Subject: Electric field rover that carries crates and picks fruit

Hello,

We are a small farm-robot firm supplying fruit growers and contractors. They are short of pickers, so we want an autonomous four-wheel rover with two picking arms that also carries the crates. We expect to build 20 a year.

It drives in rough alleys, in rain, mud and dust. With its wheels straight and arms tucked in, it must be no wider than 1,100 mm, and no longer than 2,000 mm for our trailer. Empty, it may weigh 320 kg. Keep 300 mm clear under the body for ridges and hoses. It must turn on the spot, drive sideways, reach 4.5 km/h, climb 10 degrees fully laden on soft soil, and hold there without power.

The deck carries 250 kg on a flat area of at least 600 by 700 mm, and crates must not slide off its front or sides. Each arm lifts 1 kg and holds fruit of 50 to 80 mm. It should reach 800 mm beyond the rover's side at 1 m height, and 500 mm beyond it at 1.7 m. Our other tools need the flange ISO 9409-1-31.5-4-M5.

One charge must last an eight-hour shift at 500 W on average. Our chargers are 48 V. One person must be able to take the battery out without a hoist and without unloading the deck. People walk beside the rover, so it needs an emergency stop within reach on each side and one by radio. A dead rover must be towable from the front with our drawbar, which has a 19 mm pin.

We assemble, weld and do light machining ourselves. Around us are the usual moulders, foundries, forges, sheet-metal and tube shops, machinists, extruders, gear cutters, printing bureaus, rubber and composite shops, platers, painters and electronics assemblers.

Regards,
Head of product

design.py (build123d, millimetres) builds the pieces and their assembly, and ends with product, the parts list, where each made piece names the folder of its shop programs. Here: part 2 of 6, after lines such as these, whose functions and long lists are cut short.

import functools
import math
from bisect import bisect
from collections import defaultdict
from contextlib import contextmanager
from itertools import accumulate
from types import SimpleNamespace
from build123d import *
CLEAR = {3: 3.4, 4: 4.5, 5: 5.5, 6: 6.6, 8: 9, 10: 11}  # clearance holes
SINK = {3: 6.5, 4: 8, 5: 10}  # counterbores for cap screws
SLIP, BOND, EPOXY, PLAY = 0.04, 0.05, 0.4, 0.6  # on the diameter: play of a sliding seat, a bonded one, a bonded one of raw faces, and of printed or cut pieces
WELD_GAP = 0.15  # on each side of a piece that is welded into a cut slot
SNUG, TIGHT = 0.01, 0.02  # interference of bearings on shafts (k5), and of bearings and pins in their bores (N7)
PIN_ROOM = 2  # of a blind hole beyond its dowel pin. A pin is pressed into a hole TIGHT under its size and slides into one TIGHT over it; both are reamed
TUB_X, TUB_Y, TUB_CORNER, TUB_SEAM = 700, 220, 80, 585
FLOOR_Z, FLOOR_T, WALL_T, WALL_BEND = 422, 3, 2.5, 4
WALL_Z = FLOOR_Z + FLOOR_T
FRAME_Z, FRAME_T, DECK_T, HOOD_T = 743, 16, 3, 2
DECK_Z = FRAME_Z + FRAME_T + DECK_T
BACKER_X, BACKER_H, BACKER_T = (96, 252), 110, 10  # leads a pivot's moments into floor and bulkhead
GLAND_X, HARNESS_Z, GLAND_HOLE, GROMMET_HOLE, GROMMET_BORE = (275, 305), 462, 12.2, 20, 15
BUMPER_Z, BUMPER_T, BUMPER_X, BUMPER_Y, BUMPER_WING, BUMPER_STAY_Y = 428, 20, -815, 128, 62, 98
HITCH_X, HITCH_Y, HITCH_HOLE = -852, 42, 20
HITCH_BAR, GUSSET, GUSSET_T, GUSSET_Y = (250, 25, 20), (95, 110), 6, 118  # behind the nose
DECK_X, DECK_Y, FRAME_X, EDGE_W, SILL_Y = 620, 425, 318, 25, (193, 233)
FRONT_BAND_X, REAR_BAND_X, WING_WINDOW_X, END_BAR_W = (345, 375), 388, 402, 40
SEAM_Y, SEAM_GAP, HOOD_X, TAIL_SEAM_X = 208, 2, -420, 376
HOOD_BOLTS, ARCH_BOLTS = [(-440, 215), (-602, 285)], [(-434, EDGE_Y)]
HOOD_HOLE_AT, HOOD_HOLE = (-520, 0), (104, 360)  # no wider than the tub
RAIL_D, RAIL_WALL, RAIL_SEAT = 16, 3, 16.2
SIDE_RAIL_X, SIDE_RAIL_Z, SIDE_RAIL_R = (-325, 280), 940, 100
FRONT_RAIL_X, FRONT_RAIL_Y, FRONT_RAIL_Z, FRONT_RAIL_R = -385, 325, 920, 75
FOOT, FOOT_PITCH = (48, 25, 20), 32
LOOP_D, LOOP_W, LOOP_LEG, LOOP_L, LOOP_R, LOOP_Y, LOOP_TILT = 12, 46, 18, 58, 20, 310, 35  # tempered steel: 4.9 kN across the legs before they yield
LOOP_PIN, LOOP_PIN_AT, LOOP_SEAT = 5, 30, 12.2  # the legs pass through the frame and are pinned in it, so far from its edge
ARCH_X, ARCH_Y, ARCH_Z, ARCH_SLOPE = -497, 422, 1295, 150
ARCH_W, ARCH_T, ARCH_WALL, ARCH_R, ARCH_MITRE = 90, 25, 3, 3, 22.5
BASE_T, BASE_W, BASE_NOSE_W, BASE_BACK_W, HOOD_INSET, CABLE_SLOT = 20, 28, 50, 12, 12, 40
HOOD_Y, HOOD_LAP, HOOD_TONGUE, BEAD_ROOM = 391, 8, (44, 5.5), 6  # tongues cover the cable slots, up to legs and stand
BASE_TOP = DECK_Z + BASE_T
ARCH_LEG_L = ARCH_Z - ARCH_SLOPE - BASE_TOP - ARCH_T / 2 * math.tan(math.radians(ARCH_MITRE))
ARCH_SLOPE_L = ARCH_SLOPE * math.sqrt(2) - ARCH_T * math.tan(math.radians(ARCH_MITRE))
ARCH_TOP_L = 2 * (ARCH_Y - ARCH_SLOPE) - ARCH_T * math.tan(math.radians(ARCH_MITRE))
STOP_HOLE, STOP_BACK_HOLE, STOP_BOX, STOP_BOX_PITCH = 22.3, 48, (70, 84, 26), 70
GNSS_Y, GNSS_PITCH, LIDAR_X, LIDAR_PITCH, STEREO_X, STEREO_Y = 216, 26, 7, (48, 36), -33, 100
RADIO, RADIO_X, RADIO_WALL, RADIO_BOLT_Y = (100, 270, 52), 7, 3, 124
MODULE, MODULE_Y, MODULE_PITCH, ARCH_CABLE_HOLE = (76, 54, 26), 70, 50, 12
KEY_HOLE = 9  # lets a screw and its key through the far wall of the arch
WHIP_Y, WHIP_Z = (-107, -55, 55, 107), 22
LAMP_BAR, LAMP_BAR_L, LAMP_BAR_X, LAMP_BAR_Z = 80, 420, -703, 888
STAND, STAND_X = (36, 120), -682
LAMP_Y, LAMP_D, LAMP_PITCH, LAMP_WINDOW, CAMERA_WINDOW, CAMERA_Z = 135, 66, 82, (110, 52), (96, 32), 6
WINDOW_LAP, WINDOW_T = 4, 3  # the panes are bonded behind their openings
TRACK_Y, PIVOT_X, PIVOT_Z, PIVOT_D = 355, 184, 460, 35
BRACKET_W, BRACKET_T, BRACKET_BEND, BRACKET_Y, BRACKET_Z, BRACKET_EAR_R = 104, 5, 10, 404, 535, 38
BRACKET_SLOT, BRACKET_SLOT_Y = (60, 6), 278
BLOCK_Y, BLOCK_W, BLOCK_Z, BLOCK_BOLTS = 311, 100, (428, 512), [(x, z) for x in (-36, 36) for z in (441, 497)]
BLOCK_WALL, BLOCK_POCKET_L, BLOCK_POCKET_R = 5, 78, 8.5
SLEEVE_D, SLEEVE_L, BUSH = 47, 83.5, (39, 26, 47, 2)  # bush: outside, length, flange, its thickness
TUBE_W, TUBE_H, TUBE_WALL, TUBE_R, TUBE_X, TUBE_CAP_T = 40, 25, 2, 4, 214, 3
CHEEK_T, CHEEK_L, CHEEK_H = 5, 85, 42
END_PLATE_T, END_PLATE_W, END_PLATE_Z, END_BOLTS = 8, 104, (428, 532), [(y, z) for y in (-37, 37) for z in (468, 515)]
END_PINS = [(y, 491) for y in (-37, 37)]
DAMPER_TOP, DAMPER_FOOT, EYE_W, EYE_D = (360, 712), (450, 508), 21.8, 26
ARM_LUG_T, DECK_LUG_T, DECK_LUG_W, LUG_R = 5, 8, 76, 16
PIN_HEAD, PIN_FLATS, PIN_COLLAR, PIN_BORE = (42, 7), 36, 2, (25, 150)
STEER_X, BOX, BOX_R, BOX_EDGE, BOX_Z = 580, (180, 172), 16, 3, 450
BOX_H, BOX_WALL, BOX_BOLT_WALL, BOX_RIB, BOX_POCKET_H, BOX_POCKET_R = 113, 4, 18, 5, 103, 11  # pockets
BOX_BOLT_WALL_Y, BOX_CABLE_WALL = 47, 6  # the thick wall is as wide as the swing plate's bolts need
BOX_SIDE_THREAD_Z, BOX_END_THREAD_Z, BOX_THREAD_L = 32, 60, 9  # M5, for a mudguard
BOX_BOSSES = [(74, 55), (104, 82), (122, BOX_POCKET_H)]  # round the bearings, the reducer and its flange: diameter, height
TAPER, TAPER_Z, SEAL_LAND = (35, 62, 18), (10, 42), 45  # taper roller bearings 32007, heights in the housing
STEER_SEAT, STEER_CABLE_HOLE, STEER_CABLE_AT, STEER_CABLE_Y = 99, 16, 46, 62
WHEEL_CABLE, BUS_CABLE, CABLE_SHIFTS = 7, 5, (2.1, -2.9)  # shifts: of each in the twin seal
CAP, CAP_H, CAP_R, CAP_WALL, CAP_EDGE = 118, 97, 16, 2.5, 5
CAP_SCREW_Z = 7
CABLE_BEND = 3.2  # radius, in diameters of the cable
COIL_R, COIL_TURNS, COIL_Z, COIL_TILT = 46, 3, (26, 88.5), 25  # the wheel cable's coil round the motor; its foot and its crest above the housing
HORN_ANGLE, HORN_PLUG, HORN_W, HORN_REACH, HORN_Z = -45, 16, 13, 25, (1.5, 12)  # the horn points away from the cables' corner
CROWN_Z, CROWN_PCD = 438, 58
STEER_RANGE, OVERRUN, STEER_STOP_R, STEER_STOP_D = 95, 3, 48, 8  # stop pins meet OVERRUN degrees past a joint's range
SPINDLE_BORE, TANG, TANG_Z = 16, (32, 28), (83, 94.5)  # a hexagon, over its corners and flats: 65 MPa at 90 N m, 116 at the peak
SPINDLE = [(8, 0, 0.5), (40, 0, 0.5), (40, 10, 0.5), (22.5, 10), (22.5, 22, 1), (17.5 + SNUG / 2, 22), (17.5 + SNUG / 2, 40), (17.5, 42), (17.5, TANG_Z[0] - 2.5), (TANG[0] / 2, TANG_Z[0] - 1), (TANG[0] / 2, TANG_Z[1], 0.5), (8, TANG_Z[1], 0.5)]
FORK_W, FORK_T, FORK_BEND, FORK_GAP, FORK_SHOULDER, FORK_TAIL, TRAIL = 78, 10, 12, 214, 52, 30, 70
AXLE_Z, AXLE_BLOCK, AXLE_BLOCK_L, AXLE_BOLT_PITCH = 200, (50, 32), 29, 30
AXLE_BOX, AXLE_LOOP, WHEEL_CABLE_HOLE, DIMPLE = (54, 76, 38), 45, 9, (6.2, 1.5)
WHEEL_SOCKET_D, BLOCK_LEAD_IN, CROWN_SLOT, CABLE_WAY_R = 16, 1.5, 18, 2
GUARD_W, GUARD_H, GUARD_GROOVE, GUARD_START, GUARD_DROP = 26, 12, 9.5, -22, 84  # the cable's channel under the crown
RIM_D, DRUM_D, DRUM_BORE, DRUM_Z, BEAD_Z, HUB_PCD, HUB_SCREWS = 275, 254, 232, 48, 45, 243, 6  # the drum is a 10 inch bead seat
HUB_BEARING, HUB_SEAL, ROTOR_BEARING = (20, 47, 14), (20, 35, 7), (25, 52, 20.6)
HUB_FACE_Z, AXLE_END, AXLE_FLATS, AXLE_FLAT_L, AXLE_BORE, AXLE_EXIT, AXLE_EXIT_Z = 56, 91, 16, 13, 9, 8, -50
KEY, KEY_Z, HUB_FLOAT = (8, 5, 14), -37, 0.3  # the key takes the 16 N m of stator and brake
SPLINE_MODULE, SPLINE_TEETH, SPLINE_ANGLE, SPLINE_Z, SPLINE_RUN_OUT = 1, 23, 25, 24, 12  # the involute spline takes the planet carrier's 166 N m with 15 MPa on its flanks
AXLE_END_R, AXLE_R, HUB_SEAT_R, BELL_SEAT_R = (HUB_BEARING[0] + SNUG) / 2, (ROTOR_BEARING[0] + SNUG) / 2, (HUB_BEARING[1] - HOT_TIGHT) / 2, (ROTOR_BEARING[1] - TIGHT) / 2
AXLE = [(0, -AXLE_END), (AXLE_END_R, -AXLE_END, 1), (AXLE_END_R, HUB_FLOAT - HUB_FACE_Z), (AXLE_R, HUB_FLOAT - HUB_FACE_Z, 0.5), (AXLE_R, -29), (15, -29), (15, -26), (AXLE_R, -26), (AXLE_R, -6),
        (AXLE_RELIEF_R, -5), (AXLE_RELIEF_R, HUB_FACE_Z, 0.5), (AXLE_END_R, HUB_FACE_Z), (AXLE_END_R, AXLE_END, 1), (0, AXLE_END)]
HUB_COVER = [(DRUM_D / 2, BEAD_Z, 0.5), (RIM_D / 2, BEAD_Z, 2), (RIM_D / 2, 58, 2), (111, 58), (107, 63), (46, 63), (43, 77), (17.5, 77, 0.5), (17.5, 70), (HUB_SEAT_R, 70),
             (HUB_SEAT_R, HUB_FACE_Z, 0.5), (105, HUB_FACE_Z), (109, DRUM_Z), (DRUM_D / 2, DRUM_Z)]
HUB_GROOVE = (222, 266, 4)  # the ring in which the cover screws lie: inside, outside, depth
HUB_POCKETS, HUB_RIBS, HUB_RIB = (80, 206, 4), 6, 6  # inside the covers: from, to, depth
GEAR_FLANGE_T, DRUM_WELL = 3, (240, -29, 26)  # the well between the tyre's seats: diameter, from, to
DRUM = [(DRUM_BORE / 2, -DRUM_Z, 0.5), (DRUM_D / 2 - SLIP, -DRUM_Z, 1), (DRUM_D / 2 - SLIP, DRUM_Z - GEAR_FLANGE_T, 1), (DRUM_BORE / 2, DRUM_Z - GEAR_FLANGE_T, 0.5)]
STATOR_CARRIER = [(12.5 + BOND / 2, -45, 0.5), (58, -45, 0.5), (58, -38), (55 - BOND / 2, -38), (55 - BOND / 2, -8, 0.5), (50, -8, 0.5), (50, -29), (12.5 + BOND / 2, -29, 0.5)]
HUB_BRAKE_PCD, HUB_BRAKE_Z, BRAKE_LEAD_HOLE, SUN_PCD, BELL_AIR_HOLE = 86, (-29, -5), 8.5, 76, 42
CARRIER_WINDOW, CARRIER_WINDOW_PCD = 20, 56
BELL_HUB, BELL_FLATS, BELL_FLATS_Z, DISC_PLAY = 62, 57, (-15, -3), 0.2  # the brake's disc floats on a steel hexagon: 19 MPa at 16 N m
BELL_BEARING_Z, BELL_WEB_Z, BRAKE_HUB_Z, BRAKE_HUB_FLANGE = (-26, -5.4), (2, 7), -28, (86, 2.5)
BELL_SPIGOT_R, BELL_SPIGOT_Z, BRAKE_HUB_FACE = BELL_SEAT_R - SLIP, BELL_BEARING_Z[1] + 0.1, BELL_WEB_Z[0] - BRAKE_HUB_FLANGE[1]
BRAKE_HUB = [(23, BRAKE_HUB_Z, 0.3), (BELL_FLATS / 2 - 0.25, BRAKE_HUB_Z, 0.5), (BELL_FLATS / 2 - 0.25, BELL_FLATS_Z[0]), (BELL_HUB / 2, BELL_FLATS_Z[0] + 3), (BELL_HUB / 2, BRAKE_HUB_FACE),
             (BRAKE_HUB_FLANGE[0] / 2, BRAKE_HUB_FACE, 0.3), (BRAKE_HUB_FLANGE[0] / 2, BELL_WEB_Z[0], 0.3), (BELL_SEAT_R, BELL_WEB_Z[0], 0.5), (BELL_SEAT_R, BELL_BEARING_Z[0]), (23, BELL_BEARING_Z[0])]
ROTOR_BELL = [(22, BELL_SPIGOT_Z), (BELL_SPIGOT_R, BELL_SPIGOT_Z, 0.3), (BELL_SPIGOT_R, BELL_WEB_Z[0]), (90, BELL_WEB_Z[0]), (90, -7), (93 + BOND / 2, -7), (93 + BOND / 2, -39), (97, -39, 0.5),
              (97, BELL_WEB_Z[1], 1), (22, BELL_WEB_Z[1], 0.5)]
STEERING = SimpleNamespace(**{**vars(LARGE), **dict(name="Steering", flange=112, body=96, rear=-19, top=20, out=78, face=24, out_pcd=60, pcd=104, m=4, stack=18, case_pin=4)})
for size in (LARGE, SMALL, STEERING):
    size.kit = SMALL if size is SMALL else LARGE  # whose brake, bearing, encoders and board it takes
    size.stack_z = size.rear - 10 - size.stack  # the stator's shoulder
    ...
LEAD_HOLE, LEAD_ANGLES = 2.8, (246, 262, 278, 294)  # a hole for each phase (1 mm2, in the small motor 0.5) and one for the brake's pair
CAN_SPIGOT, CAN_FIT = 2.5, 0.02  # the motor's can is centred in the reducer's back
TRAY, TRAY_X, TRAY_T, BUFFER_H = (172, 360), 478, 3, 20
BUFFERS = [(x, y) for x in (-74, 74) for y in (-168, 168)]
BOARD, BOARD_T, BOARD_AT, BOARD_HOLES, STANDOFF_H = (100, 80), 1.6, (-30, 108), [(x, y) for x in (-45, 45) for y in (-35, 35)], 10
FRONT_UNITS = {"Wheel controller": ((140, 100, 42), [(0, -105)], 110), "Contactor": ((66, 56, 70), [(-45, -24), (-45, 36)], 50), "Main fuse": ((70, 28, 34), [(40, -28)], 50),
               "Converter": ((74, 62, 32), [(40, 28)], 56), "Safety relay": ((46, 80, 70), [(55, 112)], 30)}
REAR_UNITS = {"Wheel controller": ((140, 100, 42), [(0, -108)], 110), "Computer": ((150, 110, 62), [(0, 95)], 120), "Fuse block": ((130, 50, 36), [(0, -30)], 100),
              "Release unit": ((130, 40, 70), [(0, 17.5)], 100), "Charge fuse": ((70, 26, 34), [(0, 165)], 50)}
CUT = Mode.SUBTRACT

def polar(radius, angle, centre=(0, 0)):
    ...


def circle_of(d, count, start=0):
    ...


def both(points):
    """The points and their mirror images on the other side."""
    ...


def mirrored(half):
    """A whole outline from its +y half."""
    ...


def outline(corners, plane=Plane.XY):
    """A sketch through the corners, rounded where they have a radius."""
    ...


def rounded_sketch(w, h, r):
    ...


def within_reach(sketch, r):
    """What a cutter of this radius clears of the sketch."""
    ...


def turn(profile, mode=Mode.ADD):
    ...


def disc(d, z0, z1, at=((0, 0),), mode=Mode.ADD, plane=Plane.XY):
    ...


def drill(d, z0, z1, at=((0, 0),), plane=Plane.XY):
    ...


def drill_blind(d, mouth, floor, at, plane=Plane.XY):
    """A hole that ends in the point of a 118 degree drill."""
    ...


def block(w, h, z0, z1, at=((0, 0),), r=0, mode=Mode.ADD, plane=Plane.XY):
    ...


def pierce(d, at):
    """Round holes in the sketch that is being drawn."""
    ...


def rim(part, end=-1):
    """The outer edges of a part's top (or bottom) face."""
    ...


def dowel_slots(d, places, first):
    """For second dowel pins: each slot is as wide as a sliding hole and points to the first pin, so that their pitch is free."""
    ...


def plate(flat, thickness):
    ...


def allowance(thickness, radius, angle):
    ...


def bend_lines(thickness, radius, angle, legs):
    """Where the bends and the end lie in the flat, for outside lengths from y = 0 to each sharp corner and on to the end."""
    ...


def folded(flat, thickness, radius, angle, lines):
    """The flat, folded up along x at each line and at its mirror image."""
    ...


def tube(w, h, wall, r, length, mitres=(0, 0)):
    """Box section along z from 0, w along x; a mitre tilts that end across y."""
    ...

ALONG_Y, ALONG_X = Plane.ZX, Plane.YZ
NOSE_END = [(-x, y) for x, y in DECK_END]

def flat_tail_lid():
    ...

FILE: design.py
def make_tail_lid():
    return plate(flat_tail_lid(), DECK_T)


def flat_nose_lid():
    with BuildSketch() as flat:
        add(outline(mirrored([*NOSE_END, (HOOD_X, DECK_Y)])))
        pierce(CLEAR[6], both(HOOD_BOLTS + ARCH_BOLTS))
        with Locations(HOOD_HOLE_AT):
            RectangleRounded(*HOOD_HOLE, 20, mode=CUT)
    return flat.sketch


def make_nose_lid():
    return plate(flat_nose_lid(), DECK_T)


def flat_bumper():
    w, x, y = BUMPER_T, BUMPER_X, BUMPER_Y
    skew, stay = w * math.tan(math.radians(22.5)), BUMPER_STAY_Y
    tip = (x + BUMPER_WING, y + BUMPER_WING)
    with BuildSketch() as flat:
        add(outline(mirrored([(HITCH_X, HITCH_Y, 4), (x, HITCH_Y, 4), (x, y, 4), (*tip, 2), (*polar(w, -45, tip), 2), (x + w, y - skew, 4), (x + w, stay + w / 2, 4), (-TUB_X, stay + w / 2),
                              (-TUB_X, stay - w / 2), (x + w, stay - w / 2, 4)])))
        pierce(HITCH_HOLE, [((HITCH_X + x + w) / 2, 0)])
    return flat.sketch


def make_bumper():
    with BuildPart() as bumper:
        extrude(flat_bumper(), BUMPER_T, dir=(0, 0, 1))
        drill(10, -TUB_X, -TUB_X - 24, [(k * BUMPER_STAY_Y, BUMPER_T / 2) for k in (1, -1)], ALONG_X)
    return bumper.part


HITCH_BOLTS = [(k * BUMPER_STAY_Y, BUMPER_Z + BUMPER_T / 2 - WALL_Z) for k in (1, -1)]


def make_hitch_bar():
    length, h, t = HITCH_BAR
    with BuildPart() as bar:
        block(length, h, 0, t, [(0, h / 2)])
        drill(CLEAR[10], 0, t, HITCH_BOLTS)
    return bar.part


def flat_hitch_gusset():
    (w, h), notch_h, notch_w = GUSSET, HITCH_BAR[1] + WELD_GAP, HITCH_BAR[2] + WELD_GAP
    return outline([(notch_w, 0), (w, 0), (w, 8), (8, h), (0, h), (0, notch_h), (notch_w, notch_h)])


def make_hitch_gusset():
    return plate(flat_hitch_gusset(), GUSSET_T)


def make_hoop(span, height, radius, d, wall=0):
    """A U of tube or rod that stands on z = 0, across x."""
    with BuildPart() as hoop:
        with BuildLine(Plane.XZ) as path:
            FilletPolyline((-span / 2, 0), (-span / 2, height), (span / 2, height), (span / 2, 0), radius=radius)
        with BuildSketch(Plane((-span / 2, 0, 0))):
            Circle(d / 2)
            if wall:
                Circle(d / 2 - wall, mode=CUT)
        sweep(path=path.wire())
    return hoop.part


SIDE_RAIL = (SIDE_RAIL_X[1] - SIDE_RAIL_X[0], SIDE_RAIL_Z - DECK_Z, SIDE_RAIL_R, RAIL_D, RAIL_WALL)
FRONT_RAIL = (2 * FRONT_RAIL_Y, FRONT_RAIL_Z - DECK_Z, FRONT_RAIL_R, RAIL_D, RAIL_WALL)
LOWER_RAIL_Z = FOOT[2] + BEAD_ROOM + RAIL_D / 2  # above the deck; it stops low crates


def make_rail(span, *sizes):
    with BuildPart() as rail:
        add(make_hoop(span, *sizes))
        drill(CLEAR[5], -RAIL_D, RAIL_D, [(FOOT[2] / 2, e * span / 2) for e in (1, -1)], ALONG_Y)
    return rail.part


def make_side_rail():
    return make_rail(*SIDE_RAIL)


def make_front_rail():
    return make_rail(*FRONT_RAIL)


def make_lower_rail():
    """Lies along x between a side rail's legs; its ends are cut to their round."""
    half = SIDE_RAIL[0] / 2
    with BuildPart() as rail:
        disc(RAIL_D, -half, half, plane=ALONG_X)
        drill(RAIL_D - 2 * RAIL_WALL, -half, half, plane=ALONG_X)
        drill(RAIL_D + 2 * WELD_GAP, -RAIL_D, RAIL_D, [(e * half, 0) for e in (1, -1)])
    return rail.part


def make_lashing_loop():
    """A U of rod that tilts toward +y; its legs enter the frame at z = 0."""
    y, z = polar(LOOP_L, 90 - LOOP_TILT, (0, LOOP_LEG))
    with BuildPart() as loop:
        with BuildLine() as path:
            FilletPolyline(*[(k * LOOP_W / 2, *p) for k in (-1, 1) for p in [(0, -END_BAR_W), (0, LOOP_LEG), (y, z)][::-k]], radius=LOOP_R)
        with BuildSketch(Plane((-LOOP_W / 2, 0, -END_BAR_W))):
            Circle(LOOP_D / 2)
        sweep(path=path.wire())
        drill(LOOP_PIN + 0.1, -LOOP_D, LOOP_D, [(-LOOP_PIN_AT, e * LOOP_W / 2) for e in (1, -1)], ALONG_Y)
    return loop.part


def make_rail_foot():
    with BuildPart() as foot:
        block(*FOOT[:2], 0, FOOT[2])
        drill(RAIL_SEAT, 0, FOOT[2])
        bolts = [(e * FOOT_PITCH / 2, 0) for e in (1, -1)]
        drill(CLEAR[5], 0, FOOT[2], bolts)
        drill(SINK[5], FOOT[2] - 6, FOOT[2], bolts)
        drill(CLEAR[5], 0, FOOT[1] / 2, [(FOOT[2] / 2, 0)], ALONG_Y)  # a screw passes through the rail
        drill(5, -FOOT[1] / 2, 0, [(FOOT[2] / 2, 0)], ALONG_Y)
    return foot.part


def flat_tray(units, board):
    with BuildSketch() as flat:
        RectangleRounded(*TRAY, 6)
        pierce(CLEAR[6], BUFFERS)
        pierce(CLEAR[4], [(x + e * pitch / 2, y) for _, places, pitch in units.values() for x, y in places for e in (1, -1)])
        if board:
            pierce(CLEAR[3], [(BOARD_AT[0] + x, BOARD_AT[1] + y) for x, y in BOARD_HOLES])
    return flat.sketch


def make_front_tray():
    return plate(flat_tray(FRONT_UNITS, True), TRAY_T)


def make_rear_tray():
    return plate(flat_tray(REAR_UNITS, False), TRAY_T)


def make_control_board():
    with BuildPart() as board:
        block(*BOARD, 0, BOARD_T)
        drill(3.2, 0, BOARD_T, BOARD_HOLES)
    return board.part


# ---- Arch and lamp bar ----
def flat_arch_base():
    side, nose, slot, back, bolt = HOOD_Y - HOOD_LAP, BASE_NOSE_W - TUB_X, CABLE_SLOT / 2, HOOD_X - BASE_BACK_W, HOOD_BOLTS[0]
    leg, stand, rim_x, beside = ARCH_Y - ARCH_WALL - 4.5, STAND_X + 2, HOOD_INSET + HOOD_LAP - TUB_X, STAND[1] / 2 + BEAD_ROOM + HOOD_LAP
    pad = [(back, bolt[1] + 12, 4), (bolt[0] - 12, bolt[1] + 12, 6), (bolt[0] - 12, bolt[1] - 12, 6), (back, bolt[1] - 12, 4)]
    window = [(stand, slot, 4), (nose, slot, 4), (nose, beside, 6), (rim_x, beside, 6), (rim_x, 128, 6), (BASE_W - DECK_X, 216, 6), (BASE_W - DECK_X, side - 55, 6), (BASE_W - DECK_X + 55, side, 6),
              (ARCH_X - slot, side, 4), (ARCH_X - slot, leg, 4), (ARCH_X + slot, leg, 4), (ARCH_X + slot, side, 4), (back, side, 6), *pad]
    with BuildSketch() as flat:
        add(outline(mirrored([*NOSE_END, (HOOD_X, DECK_Y)])))
        add(outline(mirrored(window)), mode=CUT)  # the cables' way from legs and stand
    return flat.sketch


def make_arch_base():
    with BuildPart() as base:
        extrude(flat_arch_base(), BASE_T, dir=(0, 0, 1))
        drill(CLEAR[6], 0, BASE_T, both(HOOD_BOLTS + ARCH_BOLTS))
    return base.part


def flat_hood():
    i, behind, beside, half, reach = HOOD_INSET, STAND_X + STAND[0] / 2 + BEAD_ROOM, STAND[1] / 2 + BEAD_ROOM, HOOD_TONGUE[0] / 2, HOOD_TONGUE[1]
    skew = i * math.tan(math.radians(22.5))
    corner = (i - DECK_X, DECK_Y - TUB_CORNER - skew)
    at_stand = [(behind - reach, half), (behind, half), (behind, beside), (i - TUB_X, beside)]
    at_leg = [(ARCH_X - half, HOOD_Y), (ARCH_X - half, HOOD_Y + reach), (ARCH_X + half, HOOD_Y + reach), (ARCH_X + half, HOOD_Y)]
    with BuildSketch() as flat:
        add(outline(mirrored([*at_stand, (i - TUB_X, TUB_Y - TUB_CORNER - skew), (i - DECK_X, TUB_Y - skew), corner, (corner[0] + HOOD_Y - corner[1], HOOD_Y), *at_leg, (HOOD_X, HOOD_Y)])))
        pierce(CLEAR[6], both(HOOD_BOLTS))
    return flat.sketch


def make_hood():
    return plate(flat_hood(), HOOD_T)


def make_arch_leg():
    """Arch members lie along z, with +y the outside of the arch."""
    with BuildPart() as leg:
        tube(ARCH_W, ARCH_T, ARCH_WALL, ARCH_R, ARCH_LEG_L, (0, ARCH_MITRE))
    return leg.part


def make_arch_slope():
    middle = ARCH_SLOPE_L / 2
    with BuildPart() as slope:
        tube(ARCH_W, ARCH_T, ARCH_WALL, ARCH_R, ARCH_SLOPE_L, (-ARCH_MITRE, ARCH_MITRE))
        drill(STOP_HOLE, 0, ARCH_T, [(middle, 0)], ALONG_Y)
        drill(STOP_BACK_HOLE, -ARCH_T, 0, [(middle, 0)], ALONG_Y)
        drill(3, -ARCH_T, 0, [(middle + e * STOP_BOX_PITCH / 2, 0) for e in (1, -1)], ALONG_Y)
    return slope.part


# Places on the arch's top, as (x, y) from its middle
GNSS_BOLTS = both([(e * GNSS_PITCH / 2, GNSS_Y) for e in (1, -1)])
LIDAR_BOLTS = both([(LIDAR_X + e * LIDAR_PITCH[0] / 2, LIDAR_PITCH[1] / 2) for e in (1, -1)])
STEREO_BOLTS, RADIO_BOLTS = both([(STEREO_X, STEREO_Y)]), both([(RADIO_X, RADIO_BOLT_Y)])
MODULE_BOLTS = both([(RADIO_X, MODULE_Y + e * MODULE_PITCH / 2) for e in (1, -1)])


def make_arch_top():
    at = lambda points: [(ARCH_TOP_L / 2 + y, x) for x, y in points]
    with BuildPart() as top:
        tube(ARCH_W, ARCH_T, ARCH_WALL, ARCH_R, ARCH_TOP_L, (-ARCH_MITRE, ARCH_MITRE))
        drill(CLEAR[3], -ARCH_T, ARCH_T, at(GNSS_BOLTS + LIDAR_BOLTS), ALONG_Y)
        drill(CLEAR[4], -ARCH_T, ARCH_T, at(STEREO_BOLTS + RADIO_BOLTS + MODULE_BOLTS), ALONG_Y)
        drill(KEY_HOLE, -ARCH_T, 0, at(GNSS_BOLTS + RADIO_BOLTS + MODULE_BOLTS), ALONG_Y)  # these also drain the arch
        drill(KEY_HOLE, 0, ARCH_T, at(LIDAR_BOLTS + STEREO_BOLTS), ALONG_Y)  # under the radio box
        drill(ARCH_CABLE_HOLE, 0, ARCH_T, at(both([(0, GNSS_Y)])), ALONG_Y)
        drill(ARCH_CABLE_HOLE, -ARCH_T, ARCH_T, at([(LIDAR_X, 0), (STEREO_X, 0)]), ALONG_Y)
        drill(GROMMET_HOLE, 0, ARCH_T, at([(LIDAR_X, 0)]), ALONG_Y)
    return top.part


def make_stop_box():
    w, length, h = STOP_BOX
    bolts = both([(0, STOP_BOX_PITCH / 2)])
    with BuildPart() as box:
        block(w, length, 0, h, r=14)
        fillet(rim(box), 8)
        block(w - 14, length - 28, 0, h - 2.5, r=10, mode=CUT)
        drill(CLEAR[3], 0, h, bolts)
        drill(SINK[3], 5, h, bolts)
    return box.part


def make_radio_box():
    w, length, h = RADIO
    bosses = both([(0, RADIO_BOLT_Y)])
    with BuildPart() as box:
        block(w, length, 0, h, r=6)
        fillet(rim(box), 3)
        block(w + 8, length + 8, 0, 10, r=8)
        block(w - 2 * RADIO_WALL, length - 2 * RADIO_WALL, RADIO_WALL, h - RADIO_WALL, r=3, mode=CUT)
        block(w - 16, length - 2 * RADIO_WALL, 0, RADIO_WALL, [(-4, 0)], r=3, mode=CUT)
        block(14, 18, 0, h - 1, bosses)
        drill(5, 0, 14, bosses)  # for heat-set inserts M4
        drill(CLEAR[6], w / 2 - RADIO_WALL, w / 2, [(y, WHIP_Z) for y in WHIP_Y], ALONG_X)
    return box.part


STAND_L = LAMP_BAR_Z - LAMP_BAR / 2 - BASE_TOP


def make_lamp_stand():
    with BuildPart() as stand:
        tube(*STAND, ARCH_WALL, ARCH_R, STAND_L)
    return stand.part


def lamp_bar_windows():
    with BuildSketch(ALONG_X.offset(-LAMP_BAR / 2)) as windows:
        with Locations(*[(0, LAMP_BAR_L / 2 + k * LAMP_Y) for k in (1, -1)]):
            RectangleRounded(*LAMP_WINDOW[::-1], 6)
        with Locations((CAMERA_Z, LAMP_BAR_L / 2)):
            RectangleRounded(*CAMERA_WINDOW[::-1], 15)
    return windows.sketch


def make_lamp_bar():
    """Along z; -x is its front and +y its top."""
    middle, half = LAMP_BAR_L / 2, LAMP_BAR / 2
    lamps = [(0, middle + k * LAMP_Y) for k in (1, -1)]
    with BuildPart() as bar:
        tube(LAMP_BAR, LAMP_BAR, ARCH_WALL, ARCH_R, LAMP_BAR_L)
        extrude(lamp_bar_windows(), ARCH_WALL, dir=(1, 0, 0), mode=CUT)
        drill(LAMP_D + 1, half - ARCH_WALL, half, lamps, ALONG_X)
        drill(3, half - ARCH_WALL, half, [(0, z + e * LAMP_PITCH / 2) for _, z in lamps for e in (1, -1)], ALONG_X)
        drill(GROMMET_HOLE, -half, ARCH_WALL - half, [(middle, STAND_X - LAMP_BAR_X)], ALONG_Y)
    return bar.part


def flat_lamp_window():
    with BuildSketch() as flat:
        RectangleRounded(LAMP_WINDOW[0] + 2 * WINDOW_LAP, LAMP_WINDOW[1] + 2 * WINDOW_LAP, 6)
    return flat.sketch


def make_lamp_window():
    return plate(flat_lamp_window(), WINDOW_T)


def make_camera_bezel():
    w, h = CAMERA_WINDOW
    with BuildPart() as bezel:
        block(w + 6, h + 6, 0, 4, r=18)
        block(w - PLAY, h - PLAY, -27, 0, r=15)
        block(90 + PLAY, 25 + PLAY, -24, 4, r=12, mode=CUT)
        drill(CLEAR[3], -27, -24, [(e * 22.5, 0) for e in (1, -1)])
        drill(12, -27, -24)
    return bezel.part


# ---- Suspension ----
BRACKET_HALF = (BRACKET_Y - TUB_Y) / 2
BRACKET_LINES, BRACKET_END = bend_lines(BRACKET_T, BRACKET_BEND, 90, [BRACKET_HALF, BRACKET_Z - PIVOT_Z])  # the end is the pivot's place


def flat_pivot_bracket():
    """+y is the outer ear, -y the leg against the wall."""
    half, ear, leg = BRACKET_W / 2, BRACKET_END + BRACKET_EAR_R, BRACKET_END + PIVOT_Z - WALL_Z
    with BuildSketch() as flat:
        add(outline([(-half, -leg), (half, -leg), (half, ear, BRACKET_EAR_R), (-half, ear, BRACKET_EAR_R)]))
        pierce(10.3, [(0, BRACKET_END)])
        pierce(PIVOT_D + 1, [(0, -BRACKET_END)])
        pierce(CLEAR[8], [(x, z - PIVOT_Z - BRACKET_END) for x, z in BLOCK_BOLTS])
        with Locations((0, BRACKET_SLOT_Y - TUB_Y - BRACKET_HALF)):
            SlotOverall(*BRACKET_SLOT, mode=CUT)
    return flat.sketch


def make_pivot_bracket():
    return folded(flat_pivot_bracket(), BRACKET_T, BRACKET_BEND, 90, BRACKET_LINES)


BLOCK_L = BLOCK_Y - TUB_Y - BRACKET_T


def block_pocket():
    with BuildSketch() as pocket:
        with Locations((0, sum(BLOCK_Z) / 2 - PIVOT_Z)):
            Rectangle(BLOCK_W - 2 * BLOCK_WALL, BLOCK_Z[1] - BLOCK_Z[0] - 2 * BLOCK_WALL)
        with Locations(*[(x, z - PIVOT_Z + math.copysign(4, z - PIVOT_Z)) for x, z in BLOCK_BOLTS]):
            RectangleRounded(20, 24, 8, mode=CUT)
        with Locations((0, -PIVOT_D / 2)):
            SlotOverall(2 * PIVOT_D + 2 * BLOCK_WALL + 2, PIVOT_D + 2 * BLOCK_WALL + 2, rotation=90, mode=CUT)
    return within_reach(pocket.sketch, BLOCK_POCKET_R)


def make_pivot_block():
    with BuildPart() as bearing:
        block(BLOCK_W, BLOCK_Z[1] - BLOCK_Z[0], 0, BLOCK_L, [(0, sum(BLOCK_Z) / 2 - PIVOT_Z)])
        extrude(block_pocket(), BLOCK_POCKET_L, mode=CUT)
        drill(PIVOT_D, 0, BLOCK_L)
        drill(8, 0, 28, [(x, z - PIVOT_Z) for x, z in BLOCK_BOLTS])
    return bearing.part


PIN_L, PIN_THREAD = BRACKET_Y - BRACKET_T - (TUB_Y - WALL_T - BACKER_T), 26
PIVOT_PIN = [(0, -PIN_HEAD[1]), (PIN_HEAD[0] / 2, -PIN_HEAD[1], 0.5), (PIN_HEAD[0] / 2, 0), (PIVOT_D / 2 - SLIP / 2, 0), (PIVOT_D / 2 - SLIP / 2, PIN_L, 1), (0, PIN_L)]
PIVOT_SLEEVE = [(BUSH[0] / 2, -SLEEVE_L / 2, 0.5), (SLEEVE_D / 2, -SLEEVE_L / 2, 0.5), (SLEEVE_D / 2, SLEEVE_L / 2, 0.5), (BUSH[0] / 2, SLEEVE_L / 2, 0.5)]


def make_pivot_pin():
    with BuildPart() as pin:
        turn(PIVOT_PIN)
        block(PIN_HEAD[0], 6, -PIN_HEAD[1], -PIN_COLLAR, both([(0, PIN_FLATS / 2 + 3)]), mode=CUT)
        drill(10, PIN_L - PIN_THREAD, PIN_L)
        drill(PIN_BORE[0], -PIN_HEAD[1], PIN_BORE[1] - PIN_HEAD[1])
    return pin.part


def make_pivot_sleeve():
    with BuildPart() as sleeve:
        turn(PIVOT_SLEEVE)
    return sleeve.part


END_PLATE_X = STEER_X - BOX[0] / 2 - END_PLATE_T
ARM_TUBE_L = END_PLATE_X - TUBE_X


def make_swing_tube():
    with BuildPart() as arm:
        tube(TUBE_W, TUBE_H, TUBE_WALL, TUBE_R, ARM_TUBE_L)
    return arm.part


def flat_swing_cap():  # welded all round, it shuts both tubes
    return rounded_sketch(TUBE_W - 2 * WELD_GAP, 2 * TUBE_H, 2)


def make_swing_cap():
    return plate(flat_swing_cap(), TUBE_CAP_T)


def flat_swing_cheek():
    r = SLEEVE_D / 2 + 8
    with BuildSketch() as flat:
        add(outline(mirrored([(-r, r, r - 1), (r, r, 12), (CHEEK_L, CHEEK_H / 2 - 6, 6)])))
        pierce(SLEEVE_D + 2 * WELD_GAP, [(0, 0)])
    return flat.sketch


def make_swing_cheek():
    return plate(flat_swing_cheek(), CHEEK_T)


def flat_swing_plate():
    with BuildSketch() as flat:
        add(outline([(y, z - PIVOT_Z, 8) for z, y in mirrored([(END_PLATE_Z[0], TUBE_W / 2 + 8), (BOX_Z, END_PLATE_W / 2), (END_PLATE_Z[1], END_PLATE_W / 2)])]))
        pierce(CLEAR[10], [(y, z - PIVOT_Z) for y, z in END_BOLTS])
    return flat.sketch


SWING_PLATE_PINS = [(y, z - PIVOT_Z) for y, z in END_PINS]


def swing_plate_slot():
    return dowel_slots(6, SWING_PLATE_PINS[1:], SWING_PLATE_PINS[0])


def make_swing_plate():
    with BuildPart() as end:
        extrude(flat_swing_plate(), END_PLATE_T, dir=(0, 0, 1))
        drill(6 + TIGHT, 0, END_PLATE_T, SWING_PLATE_PINS[:1])
        extrude(swing_plate_slot(), END_PLATE_T, mode=CUT)
    return end.part


def flat_swing_lug():
    foot, back = PIVOT_Z + TUBE_H - DAMPER_FOOT[1], END_PLATE_X - DAMPER_FOOT[0]
    with BuildSketch() as flat:
        add(outline([(-2.4 * LUG_R, foot), (back, foot), (back, LUG_R), (-0.6 * LUG_R, LUG_R, LUG_R)]))
        pierce(10.3, [(0, 0)])
    return flat.sketch


def make_swing_lug():
    return plate(flat_swing_lug(), ARM_LUG_T)


# ---- Steering ----
STEER_SCREWS, STEER_RECESS = circle_of(STEERING.pcd, 6), STEERING.flange + 0.4
STEER_CABLE_HOLES, STEER_CAP_HOLES = (both([(e * STEER_CABLE_AT, STEER_CABLE_AT)]) for e in (-1, 1))
CAP_BOLTS = [*STEER_CAP_HOLES, STEER_CABLE_HOLES[1]]  # the fourth corner, on the tub's side, is left to the cables
CAP_PLUG = [(0, BOX_POCKET_H - BOX_H), (STEER_CABLE_HOLE / 2 - BOND, BOX_POCKET_H - BOX_H, 0.5), (STEER_CABLE_HOLE / 2 - BOND, 0), (9, 0), (9, 2 * CAP_SCREW_Z, 1), (0, 2 * CAP_SCREW_Z)]
CAP_CORNER = (CAP / 2 - CAP_R - STEER_CABLE_AT) * math.sqrt(2) + CAP_R - 0.7  # from a plug's axis to the seat of its screw
CROWN_PINS = circle_of(CROWN_PCD, 2)
CROWN_STOPS = both([polar(STEER_STOP_R, 180 - STEER_RANGE - OVERRUN - 2 * math.degrees(math.asin(STEER_STOP_D / 2 / STEER_STOP_R)))])
GUARD_BOLTS = [(0, GUARD_START + 8), *((e * (GUARD_W + WHEEL_CABLE_HOLE) / 4, 33) for e in (1, -1))]


def steering_pockets(boss):
    """One in each corner, between walls, ribs and the boss."""
    with BuildSketch() as pockets:
        for end, k in [(end, k) for end in (BOX[0] / 2 - BOX_WALL, BOX_CABLE_WALL - BOX[0] / 2) for k in (1, -1)]:
            rib, side = math.copysign(BOX_RIB / 2, end), k * (BOX[1] / 2 - BOX_WALL)
            add(outline([(rib, k * BOX_RIB / 2), (end, k * BOX_RIB / 2), (end, side), (rib, side)]))
        Circle(boss / 2, mode=CUT)
        with Locations((-BOX[0] / 2, 0)):
            Rectangle(2 * BOX_BOLT_WALL, 2 * BOX_BOLT_WALL_Y, mode=CUT)
        pierce(STEER_STOP_D + 10, [(-STEER_STOP_R, 0)])
    return within_reach(pockets.sketch, BOX_POCKET_R)


def steering_outline():
    return rounded_sketch(*BOX, BOX_R)


def make_steering_housing():
    """-x faces the swing arm."""
    face = -BOX[0] / 2
    with BuildPart() as housing:
        extrude(steering_outline(), BOX_H)
        fillet(rim(housing), BOX_EDGE)
        for boss, height in BOX_BOSSES:
            extrude(steering_pockets(boss), height, mode=CUT)
        drill(TAPER[1] - 6, 0, BOX_H)
        drill(TAPER[1] - TIGHT, 0, TAPER_Z[0] + TAPER[2])
        drill(TAPER[1] - TIGHT, TAPER_Z[1], BOX_H)
        drill(STEERING.body, TAPER_Z[1] + TAPER[2] + 1, BOX_H)
        drill(STEER_RECESS, STEER_SEAT, BOX_H)
        drill(STEERING.m, STEER_SEAT - 12, STEER_SEAT, STEER_SCREWS)
        drill(STEERING.case_pin + TIGHT, STEER_SEAT - 5 - PIN_ROOM, STEER_SEAT, [polar(STEERING.pcd / 2, -STEERING.case_pin_at)])
        drill(STEER_CABLE_HOLE, BOX_BOSSES[1][1], BOX_H, STEER_CABLE_HOLES + STEER_CAP_HOLES)
        drill(STEER_STOP_D - TIGHT, 0, 14 + PIN_ROOM, [(-STEER_STOP_R, 0)])
        drill_blind(6 - TIGHT, face, face + 10 + PIN_ROOM, [(y, z - BOX_Z) for y, z in END_PINS], ALONG_X)
        drill(10, face, face + BOX_BOLT_WALL, [(y, z - BOX_Z) for y, z in END_BOLTS], ALONG_X)
        drill(5, -face - BOX_THREAD_L, -face, [(0, BOX_END_THREAD_Z)], ALONG_X)
        for k in (1, -1):
            drill(5, k * (BOX[1] / 2 - BOX_THREAD_L), k * BOX[1] / 2, [(BOX_SIDE_THREAD_Z, 0)], ALONG_Y)
        drill(STEER_CABLE_HOLE, face, face + BOX_CABLE_WALL + 4, [(k * STEER_CABLE_Y, HARNESS_Z - BOX_Z) for k in (1, -1)], ALONG_X)
    return housing.part


def make_steering_cap():
    with BuildPart() as cap:
        block(CAP, CAP, 0, CAP_H, r=CAP_R)
        fillet(rim(cap), CAP_EDGE)
        block(CAP - 2 * CAP_WALL, CAP - 2 * CAP_WALL, 0, CAP_H - CAP_WALL - 1, r=CAP_R - CAP_WALL, mode=CUT)
        for x, y in CAP_BOLTS:  # its screws go in from the side, at the corners
            corner = Plane((x, y, CAP_SCREW_Z), z_dir=(x, y, 0))
            drill(CLEAR[4], 0, CAP_R, plane=corner)
            drill(SINK[4], CAP_CORNER, CAP_R, plane=corner)
    return cap.part


def make_cap_plug():  # shuts a hole that the cables don't need, and takes a screw of the cap
    with BuildPart() as plug:
        turn(CAP_PLUG)
        drill(4, -10, 10, [(0, CAP_SCREW_Z)], ALONG_X)
    return plug.part

def make_spindle():
    with BuildPart() as spindle:
        turn(SPINDLE)
        cut_flats(TANG[1], TANG[0], *TANG_Z, 6)
        drill(8, 0, 10, circle_of(CROWN_PCD, 4, 45))
        drill(6 - TIGHT, 0, 10, CROWN_PINS)
    return spindle.part


COUPLING_T, COUPLING_SOCKET = 12, TANG[1] + 2 * SLIP
COUPLING = [(TANG[1] / 2, -COUPLING_T), (STEERING.out / 2 - 2, -COUPLING_T, 0.5), (STEERING.out / 2 - 2, -3), (STEERING.out / 2 + 2, -3, 0.5), (STEERING.out / 2 + 2, 2, 0.5), (STEERING.out / 2 + SLIP / 2, 2, 0.3), (STEERING.out / 2 + SLIP / 2, 0), (TANG[1] / 2, 0)]


def make_steering_coupling():  # takes the spindle's hexagon
    bolts = circle_of(STEERING.out_pcd, 6)
    with BuildPart() as coupling:
        turn(COUPLING)
        hexagon(COUPLING_SOCKET, -COUPLING_T, 0, CUT)
        drill(CLEAR[5], -COUPLING_T, 0, bolts)
        drill(SINK[5], -COUPLING_T, -6, bolts)
        drill(STEERING.pin + TIGHT, -COUPLING_T, 0, [(0, -STEERING.out_pcd / 2)])
    return coupling.part


LINER_END = STEER_SEAT + STEERING.flange_t - STEERING.end_z  # above the housing's foot


def make_cable_horn():
    """Stands in the end of the steering's liner and turns with the fork: it leads the wheel's cable out to its coil, so that the rise through the spindle isn't twisted.."""
    (outside, bore), (low, high), r = STEERING.tube, HORN_Z, CABLE_BEND * WHEEL_CABLE
    half, saddle = WHEEL_CABLE / 2, BOX_H + COIL_Z[1] - LINER_END - WHEEL_CABLE / 2
    channel = [(-half, -HORN_PLUG - 1), (outside / 2 + 1, -HORN_PLUG - 1), (outside / 2 + 1, low + 1.5), (r - 7, saddle, r - half), (HORN_REACH + 1, saddle), (HORN_REACH + 1, high + 1), (-half, high + 1)]
    with BuildPart() as horn:
        turn([(0, -HORN_PLUG), ((bore - EPOXY) / 2, -HORN_PLUG, 0.5), ((bore - EPOXY) / 2, 0), (outside / 2, 0), (outside / 2, low), (0, low)])
        block(HORN_REACH + bore / 2, HORN_W, low, high, [((HORN_REACH - bore / 2) / 2, 0)], r=2)
        extrude(outline(channel, Plane.XZ), half, both=True, mode=CUT)
        drill(2.5, -HORN_W, HORN_W, [((low + saddle) / 2, HORN_REACH - 4)], ALONG_Y)  # for a cable tie
    return horn.part


FORK_HALF = FORK_GAP / 2 + FORK_T
FORK_LINES, FORK_AXLE = bend_lines(FORK_T, FORK_BEND, 45, [FORK_HALF - FORK_SHOULDER, FORK_SHOULDER * math.sqrt(2), CROWN_Z - FORK_SHOULDER - AXLE_Z])


def cable_way(inner):  # through the crown
    with BuildSketch() as slot:
        with Locations((0, inner * CROWN_SLOT / 2)):
            SlotOverall(CROWN_SLOT + WHEEL_CABLE_HOLE, WHEEL_CABLE_HOLE, rotation=90)
    return slot.sketch


def flat_fork(inner):
    """The legs are raked toward +x. The inner one is slit, so that the wheel drops out with its lead."""
    zone, half = allowance(FORK_T, FORK_BEND, 45) / 2, FORK_W / 2
    knee = TRAIL * FORK_SHOULDER / (CROWN_Z - AXLE_Z)
    rake = lambda y: knee + (TRAIL - knee) * (y - FORK_LINES[1] - zone) / (FORK_AXLE - FORK_LINES[1] - zone)
    end = FORK_AXLE + FORK_TAIL
    middle = [(0, FORK_LINES[0] + zone), (knee, FORK_LINES[1] - zone), (knee, FORK_LINES[1] + zone)]
    with BuildSketch() as flat:
        add(outline(mirrored([*((x - half, y) for x, y in middle), (rake(end) - half, end, 4), (rake(end) + half, end, 4), *((x + half, y) for x, y in reversed(middle))])))
        add(cable_way(inner), mode=CUT)
        with Locations((TRAIL, inner * end)):
            SlotOverall(2 * FORK_TAIL + WHEEL_CABLE_HOLE, WHEEL_CABLE_HOLE, rotation=90, mode=CUT)
    return flat.sketch


AXLE_BOX_BOLTS = [(-18, AXLE_LOOP + 4), (18, AXLE_LOOP / 2)]  # from the axle: along the rake, upward
FORK_TIE_HOLES = [(x, 140) for x in (-4, 54)]  # for cable ties: from the steering axis, above the axle
FORK_SHOULDER_HOLES = [(x, 28) for x in (-22, 32)]  # from the steering axis, down the shoulder


def crown_slot():
    return dowel_slots(6, CROWN_PINS[1:], CROWN_PINS[0])


def make_fork(inner):
    """inner is the side, in y, whose leg takes the cable. The holes are drilled after bending, so that the two legs' line up."""
    drop, leg = CROWN_Z - AXLE_Z, (inner * FORK_GAP / 2, inner * FORK_HALF)
    with BuildPart() as fork:
        add(folded(flat_fork(inner), FORK_T, FORK_BEND, 45, FORK_LINES))
        underside = fork.faces().filter_by(Plane.XY).sort_by_distance((0, 0, FORK_T))[0]
        fillet(underside.inner_wires()[0].edges(), CABLE_WAY_R)  # the wheel's cable bends round this edge
        drill(CLEAR[8], 0, FORK_T, circle_of(CROWN_PCD, 4, 45))
        drill(6 + TIGHT, 0, FORK_T, CROWN_PINS[:1])
        extrude(crown_slot(), FORK_T, mode=CUT)
        drill(STEER_STOP_D - TIGHT, 0, FORK_T, CROWN_STOPS)
        drill(4, 0, FORK_T, [(x, inner * y) for x, y in GUARD_BOLTS])
        drill(6 - TIGHT, -FORK_HALF, FORK_HALF, [(drop - AXLE_BLOCK[1] / 2 - 3, TRAIL)], ALONG_Y)  # the axle blocks stop on these pins
        drill(CLEAR[10], -FORK_HALF, FORK_HALF, [(drop, TRAIL + e * AXLE_BOLT_PITCH / 2) for e in (1, -1)], ALONG_Y)
        drill(WHEEL_SOCKET_D + 0.2, *leg, [(drop - AXLE_LOOP, TRAIL)], ALONG_Y)
        drill(4, *leg, [(drop - up, TRAIL + x) for x, up in AXLE_BOX_BOLTS], ALONG_Y)
        drill(4.5, -FORK_HALF, FORK_HALF, [(drop - up, x) for x, up in FORK_TIE_HOLES], ALONG_Y)
        for k in (1, -1):
            shoulder = Plane((0, k * (FORK_HALF - FORK_SHOULDER), 0), x_dir=(1, 0, 0), z_dir=(0, -k, 1))
            drill(4.5, 0, FORK_T, [(x, k * down) for x, down in FORK_SHOULDER_HOLES], shoulder)
    return fork.part


def make_fork_a():
    return make_fork(1)


def make_fork_b():
    return make_fork(-1)


def fork_inside(inset, start=GUARD_START, drop=GUARD_DROP):
    """Corners (y, z) along the inside of crown, shoulder and leg, so far in from the steel."""
    depth = FORK_T + inset
    skew = depth * math.tan(math.radians(22.5))
    return [(start, depth), (FORK_HALF - FORK_SHOULDER - skew, depth), (FORK_HALF - depth, FORK_SHOULDER + skew), (FORK_HALF - depth, drop)]


def make_cable_guard():
    """Holds the wheel's cable against the fork and keeps clods and stones from it.."""
    def band(outer, inner, **ends):
        sides = [[(*p, FORK_BEND) if 0 < i < 3 else p for i, p in enumerate(fork_inside(inset, **ends))] for inset in (outer, inner)]
        return outline([*sides[0], *sides[1][::-1]], ALONG_X)

    with BuildPart() as guard:
        extrude(band(0, GUARD_H), GUARD_W / 2, both=True)
        extrude(band(-1, GUARD_GROOVE, start=-WHEEL_CABLE_HOLE / 2, drop=GUARD_DROP + 1), WHEEL_CABLE_HOLE / 2, both=True, mode=CUT)
        drill(CLEAR[4], FORK_T, FORK_T + GUARD_H, GUARD_BOLTS)
    return guard.part


def axle_socket():
    return rounded_sketch(HUB_BEARING[0] + 2 * SLIP, AXLE_FLATS + 2 * SLIP, 3.5)


def make_axle_block():
    """Takes the axle's flats at z = 0 and bears on the fork with its top; a set screw in the axle's dimple makes both legs share side loads."""
    with BuildPart() as holder:
        block(*AXLE_BLOCK, 0, AXLE_BLOCK_L)
        chamfer(rim(holder), BLOCK_LEAD_IN)
        extrude(axle_socket(), AXLE_FLAT_L, mode=CUT)
        drill(WHEEL_CABLE_HOLE, 0, AXLE_BLOCK_L)
        drill(10, AXLE_BLOCK_L - 15, AXLE_BLOCK_L, [(e * AXLE_BOLT_PITCH / 2, 0) for e in (1, -1)])
        drill(6, 0, AXLE_BLOCK[1] / 2, [(AXLE_FLAT_L / 2, 0)], ALONG_Y)
    return holder.part


def make_axle_cover():
    """Shields the wheel's plug; its four screw bosses suit either fork."""
    w, h, deep = AXLE_BOX
    middle, bolts = [(0, h / 2 - 18)], [(e * x, y) for x, y in AXLE_BOX_BOLTS for e in (1, -1)]
    with BuildPart() as cover:
        block(w, h, 0, deep, middle, r=5)
        fillet(rim(cover), 2)
        block(w - 5, h - 5, 0, deep - 2.5, middle, r=3, mode=CUT)
        block(14, 11, 0, deep - 1, bolts)
        drill(CLEAR[4], 0, deep, bolts)
        drill(SINK[4], deep - 5, deep, bolts)
    return cover.part


# ---- Hub drive; its inside ----
KEYWAY_TOP = ROTOR_BEARING[0] / 2 + KEY[1] / 2 + 0.2


def keyway():
    with BuildSketch(ALONG_Y.offset(ROTOR_BEARING[0] / 2 - KEY[1] / 2)) as slot:
        with Locations((KEY_Z, 0)):
            SlotOverall(KEY[2], KEY[0])
    return slot.sketch


def spline_teeth(root, tip, play=0):
    """The section of the axle's involute spline between two radii; play thickens its teeth."""
    pitch, angle = SPLINE_MODULE * SPLINE_TEETH / 2, math.radians(SPLINE_ANGLE)
    involute = lambda a: math.tan(a) - a
    half = lambda r: math.degrees((math.pi * SPLINE_MODULE / 2 + play) / (2 * pitch) + involute(angle) - involute(math.acos(min(pitch * math.cos(angle) / r, 1))))
    with BuildSketch() as teeth:
        with BuildLine():
            for middle, following in ((360 * i / SPLINE_TEETH, 360 * (i + 1) / SPLINE_TEETH) for i in range(SPLINE_TEETH)):
                for k in (-1, 1):
                    ThreePointArc(*[polar(r, middle + k * half(r)) for r in (root, (root + tip) / 2, tip)])
                ThreePointArc(*[polar(tip, middle + k * half(tip)) for k in (-1, 0, 1)])
                Line(polar(root, middle + half(root)), polar(root, following - half(root)))
        make_face()
    return teeth.sketch


SPLINE_ROOT_R = SPLINE_MODULE * (SPLINE_TEETH - 2.5) / 2
SPLINE_NECK_R = SPLINE_ROOT_R - 0.15  # the hob runs out here


def make_axle():
    with BuildPart() as axle:
        turn(AXLE)
        for e in (1, -1):
            block(HUB_BEARING[0], 4, e * (AXLE_END - AXLE_FLAT_L), e * AXLE_END, both([(0, AXLE_FLATS / 2 + 2)]), mode=CUT)
            drill(DIMPLE[0], e * (AXLE_FLATS / 2 - DIMPLE[1]), e * AXLE_FLATS / 2, [(end * (AXLE_END - AXLE_FLAT_L / 2), 0) for end in (1, -1)], ALONG_Y)
        turn([(SPLINE_NECK_R, SPLINE_Z - SPLINE_RUN_OUT), (AXLE_R + 1, SPLINE_Z - SPLINE_RUN_OUT), (AXLE_R + 1, SPLINE_Z), (SPLINE_NECK_R, SPLINE_Z)], CUT)
        with BuildSketch(Plane.XY.offset(SPLINE_Z)):
            Circle(AXLE_R + 1)
            add(spline_teeth(SPLINE_ROOT_R, AXLE_R + 0.1), mode=CUT)
        extrude(amount=HUB_FACE_Z - SPLINE_Z, mode=CUT)
        extrude(keyway(), KEY[1], dir=(0, 1, 0), mode=CUT)
        drill(AXLE_BORE, -AXLE_END, AXLE_EXIT_Z + 5)
        drill(AXLE_EXIT, -AXLE_R, 0, [(AXLE_EXIT_Z, 0)], ALONG_Y)
    return axle.part


def make_stator_carrier():
    with BuildPart() as carrier:
        turn(STATOR_CARRIER)
        block(KEYWAY_TOP, KEY[0], -46, -28, [(KEYWAY_TOP / 2, 0)], mode=CUT)
        drill(CLEAR[4], -45, HUB_BRAKE_Z[0], circle_of(HUB_BRAKE_PCD, 3))
        drill(BRAKE_LEAD_HOLE, -45, HUB_BRAKE_Z[0], [(-HUB_BRAKE_PCD / 2, 0)])
        drill(CARRIER_WINDOW, -45, HUB_BRAKE_Z[0], circle_of(CARRIER_WINDOW_PCD, 6, 30))
    return carrier.part


BELL_WINDOWS = circle_of(132, 6, 30)


def cut_flats(across, d, z0, z1, count=2):
    for i in range(count):
        block(d, d - across, z0, z1, [(0, d / 2)], mode=CUT, plane=Plane.XY.rotated((0, 0, 360 * i / count)))


def make_rotor_bell():
    """Its spigot centres the brake's hub and shuts the bearing in."""
    with BuildPart() as bell:
        turn(ROTOR_BELL)
        drill(CLEAR[4], *BELL_WEB_Z, circle_of(SUN_PCD, 3))
        drill(BELL_AIR_HOLE, *BELL_WEB_Z, BELL_WINDOWS)
    return bell.part


def make_brake_hub():
    """Of steel: it keeps its grip on the rotor's bearing when hot, and its hexagon takes the brake's disc. The sun gear's screws hold it on the bell."""
    with BuildPart() as hub:
        turn(BRAKE_HUB)
        cut_flats(BELL_FLATS, BELL_HUB, *BELL_FLATS_Z, 6)
        drill(CLEAR[4], BRAKE_HUB_FACE, BELL_WEB_Z[0], circle_of(SUN_PCD, 3))
    return hub.part


def make_hub_drum():
    with BuildPart() as drum:
        turn(DRUM)
        turn([(r / 2, z) for r, z in ((DRUM_WELL[0], DRUM_WELL[1]), (DRUM_D, DRUM_WELL[1]), (DRUM_D, DRUM_WELL[2]), (DRUM_WELL[0], DRUM_WELL[2]))], CUT)
        for z0, z1 in ((-DRUM_Z, 16 - DRUM_Z), (DRUM_Z - GEAR_FLANGE_T - 16, DRUM_Z - GEAR_FLANGE_T)):
            drill(5, z0, z1, circle_of(HUB_PCD, HUB_SCREWS))
    return drum.part


def hub_pockets():
    with BuildSketch() as pockets:
        Circle(HUB_POCKETS[1] / 2)
        Circle(HUB_POCKETS[0] / 2, mode=CUT)
        with PolarLocations(0, HUB_RIBS // 2, angular_range=180):
            Rectangle(DRUM_D, HUB_RIB, mode=CUT)
        fillet(pockets.vertices(), 9)
    return pockets.sketch


def make_hub_cover():
    """Side cover and rim flange in one."""
    inside, outside, depth = HUB_GROOVE
    with BuildPart() as cover:
        turn(HUB_COVER)
        turn([(inside / 2, 58 - depth), (outside / 2, 58 - depth), (outside / 2, 58), (inside / 2, 58)], CUT)
        extrude(Pos(0, 0, HUB_FACE_Z) * hub_pockets(), HUB_POCKETS[2], mode=CUT)
        drill(CLEAR[5], DRUM_Z, 58, circle_of(HUB_PCD, HUB_SCREWS))
    return cover.part


# ---- Joint drives ----
def can_profile(s):
    inner, boss, seat = s.motor / 2 - 1.5, s.brake_pcd / 2, (s.bearing[1] - TIGHT) / 2
    neck = [((s.pilot - SLIP) / 2, s.rear - 4), ((s.pilot - SLIP) / 2, s.rear - 8, 0.5), (s.can / 2, s.rear - 8)] if s.pilot else [(s.can / 2, s.rear - 4)]
    spigot = [(s.motor / 2 + BOND / 2, s.rear + CAN_SPIGOT, 0.5), ((s.can - CAN_FIT) / 2, s.rear + CAN_SPIGOT, 0.5), ((s.can - CAN_FIT) / 2, s.rear)]
    return [*spigot, (s.can_flange / 2, s.rear, 0.3), (s.can_flange / 2, s.rear - 4, 0.3), *neck, (s.can / 2, s.back_z, 0.5), (boss + 3, s.back_z),
            (boss + 3, s.board_z), (boss - 3, s.board_z), (boss - 3, s.back_z), (s.bearing[1] / 2 - 1.5, s.back_z), (s.bearing[1] / 2 - 1.5, s.back_z + 1), (seat, s.back_z + 1),
            (seat, s.wall_z, 0.3), (inner, s.wall_z), (inner, s.stack_z), (s.motor / 2 + BOND / 2, s.stack_z)]


def make_motor_can(s):
    with BuildPart() as can:
        turn(can_profile(s))
        drill(CLEAR[3], s.rear - 4, s.rear, circle_of(s.can_pcd, s.can_screws))
        drill(CLEAR[3], s.board_z, s.wall_z, circle_of(s.brake_pcd, 3, 90))
        drill(SINK[3], s.board_z, s.back_z, circle_of(s.brake_pcd, 3, 90))  # the brake has screws of its own, under the board
        drill(3, s.board_z, s.wall_z, circle_of(s.brake_pcd, 3, 30))
        drill(LEAD_HOLE, s.back_z, s.wall_z, [polar(s.lead, angle) for angle in LEAD_ANGLES])
        if s.pilot:
            drill(CLEAR[3], s.rear - 4, s.rear, both([polar(s.pcd / 2, s.case_pin_at)]))
    return can.part


def shaft_profile(s):
    seat, rotor_end, journal = s.rotor_bore / 2 - BOND / 2, s.stack_z - 2, (s.bearing[0] + SNUG) / 2
    return [(s.input / 2 + SLIP / 2, s.rear - 0.5, 0.5), (s.cup / 2, s.rear - 0.5, 0.3), (s.cup / 2, s.rear - 8), (seat, s.rear - 8), (seat, rotor_end, 0.5), (s.brake_seat / 2, rotor_end),
            (s.brake_seat / 2, s.wall_z, 0.5), (journal, s.wall_z), (journal, s.back_z - 3.5, 0.3), (s.bore / 2, s.back_z - 3.5), (s.bore / 2, s.rear - 6), (s.input / 2 + SLIP / 2, s.rear - 6)]


def drive_pins(s):
    return circle_of((s.input + s.bore) / 2, 2)
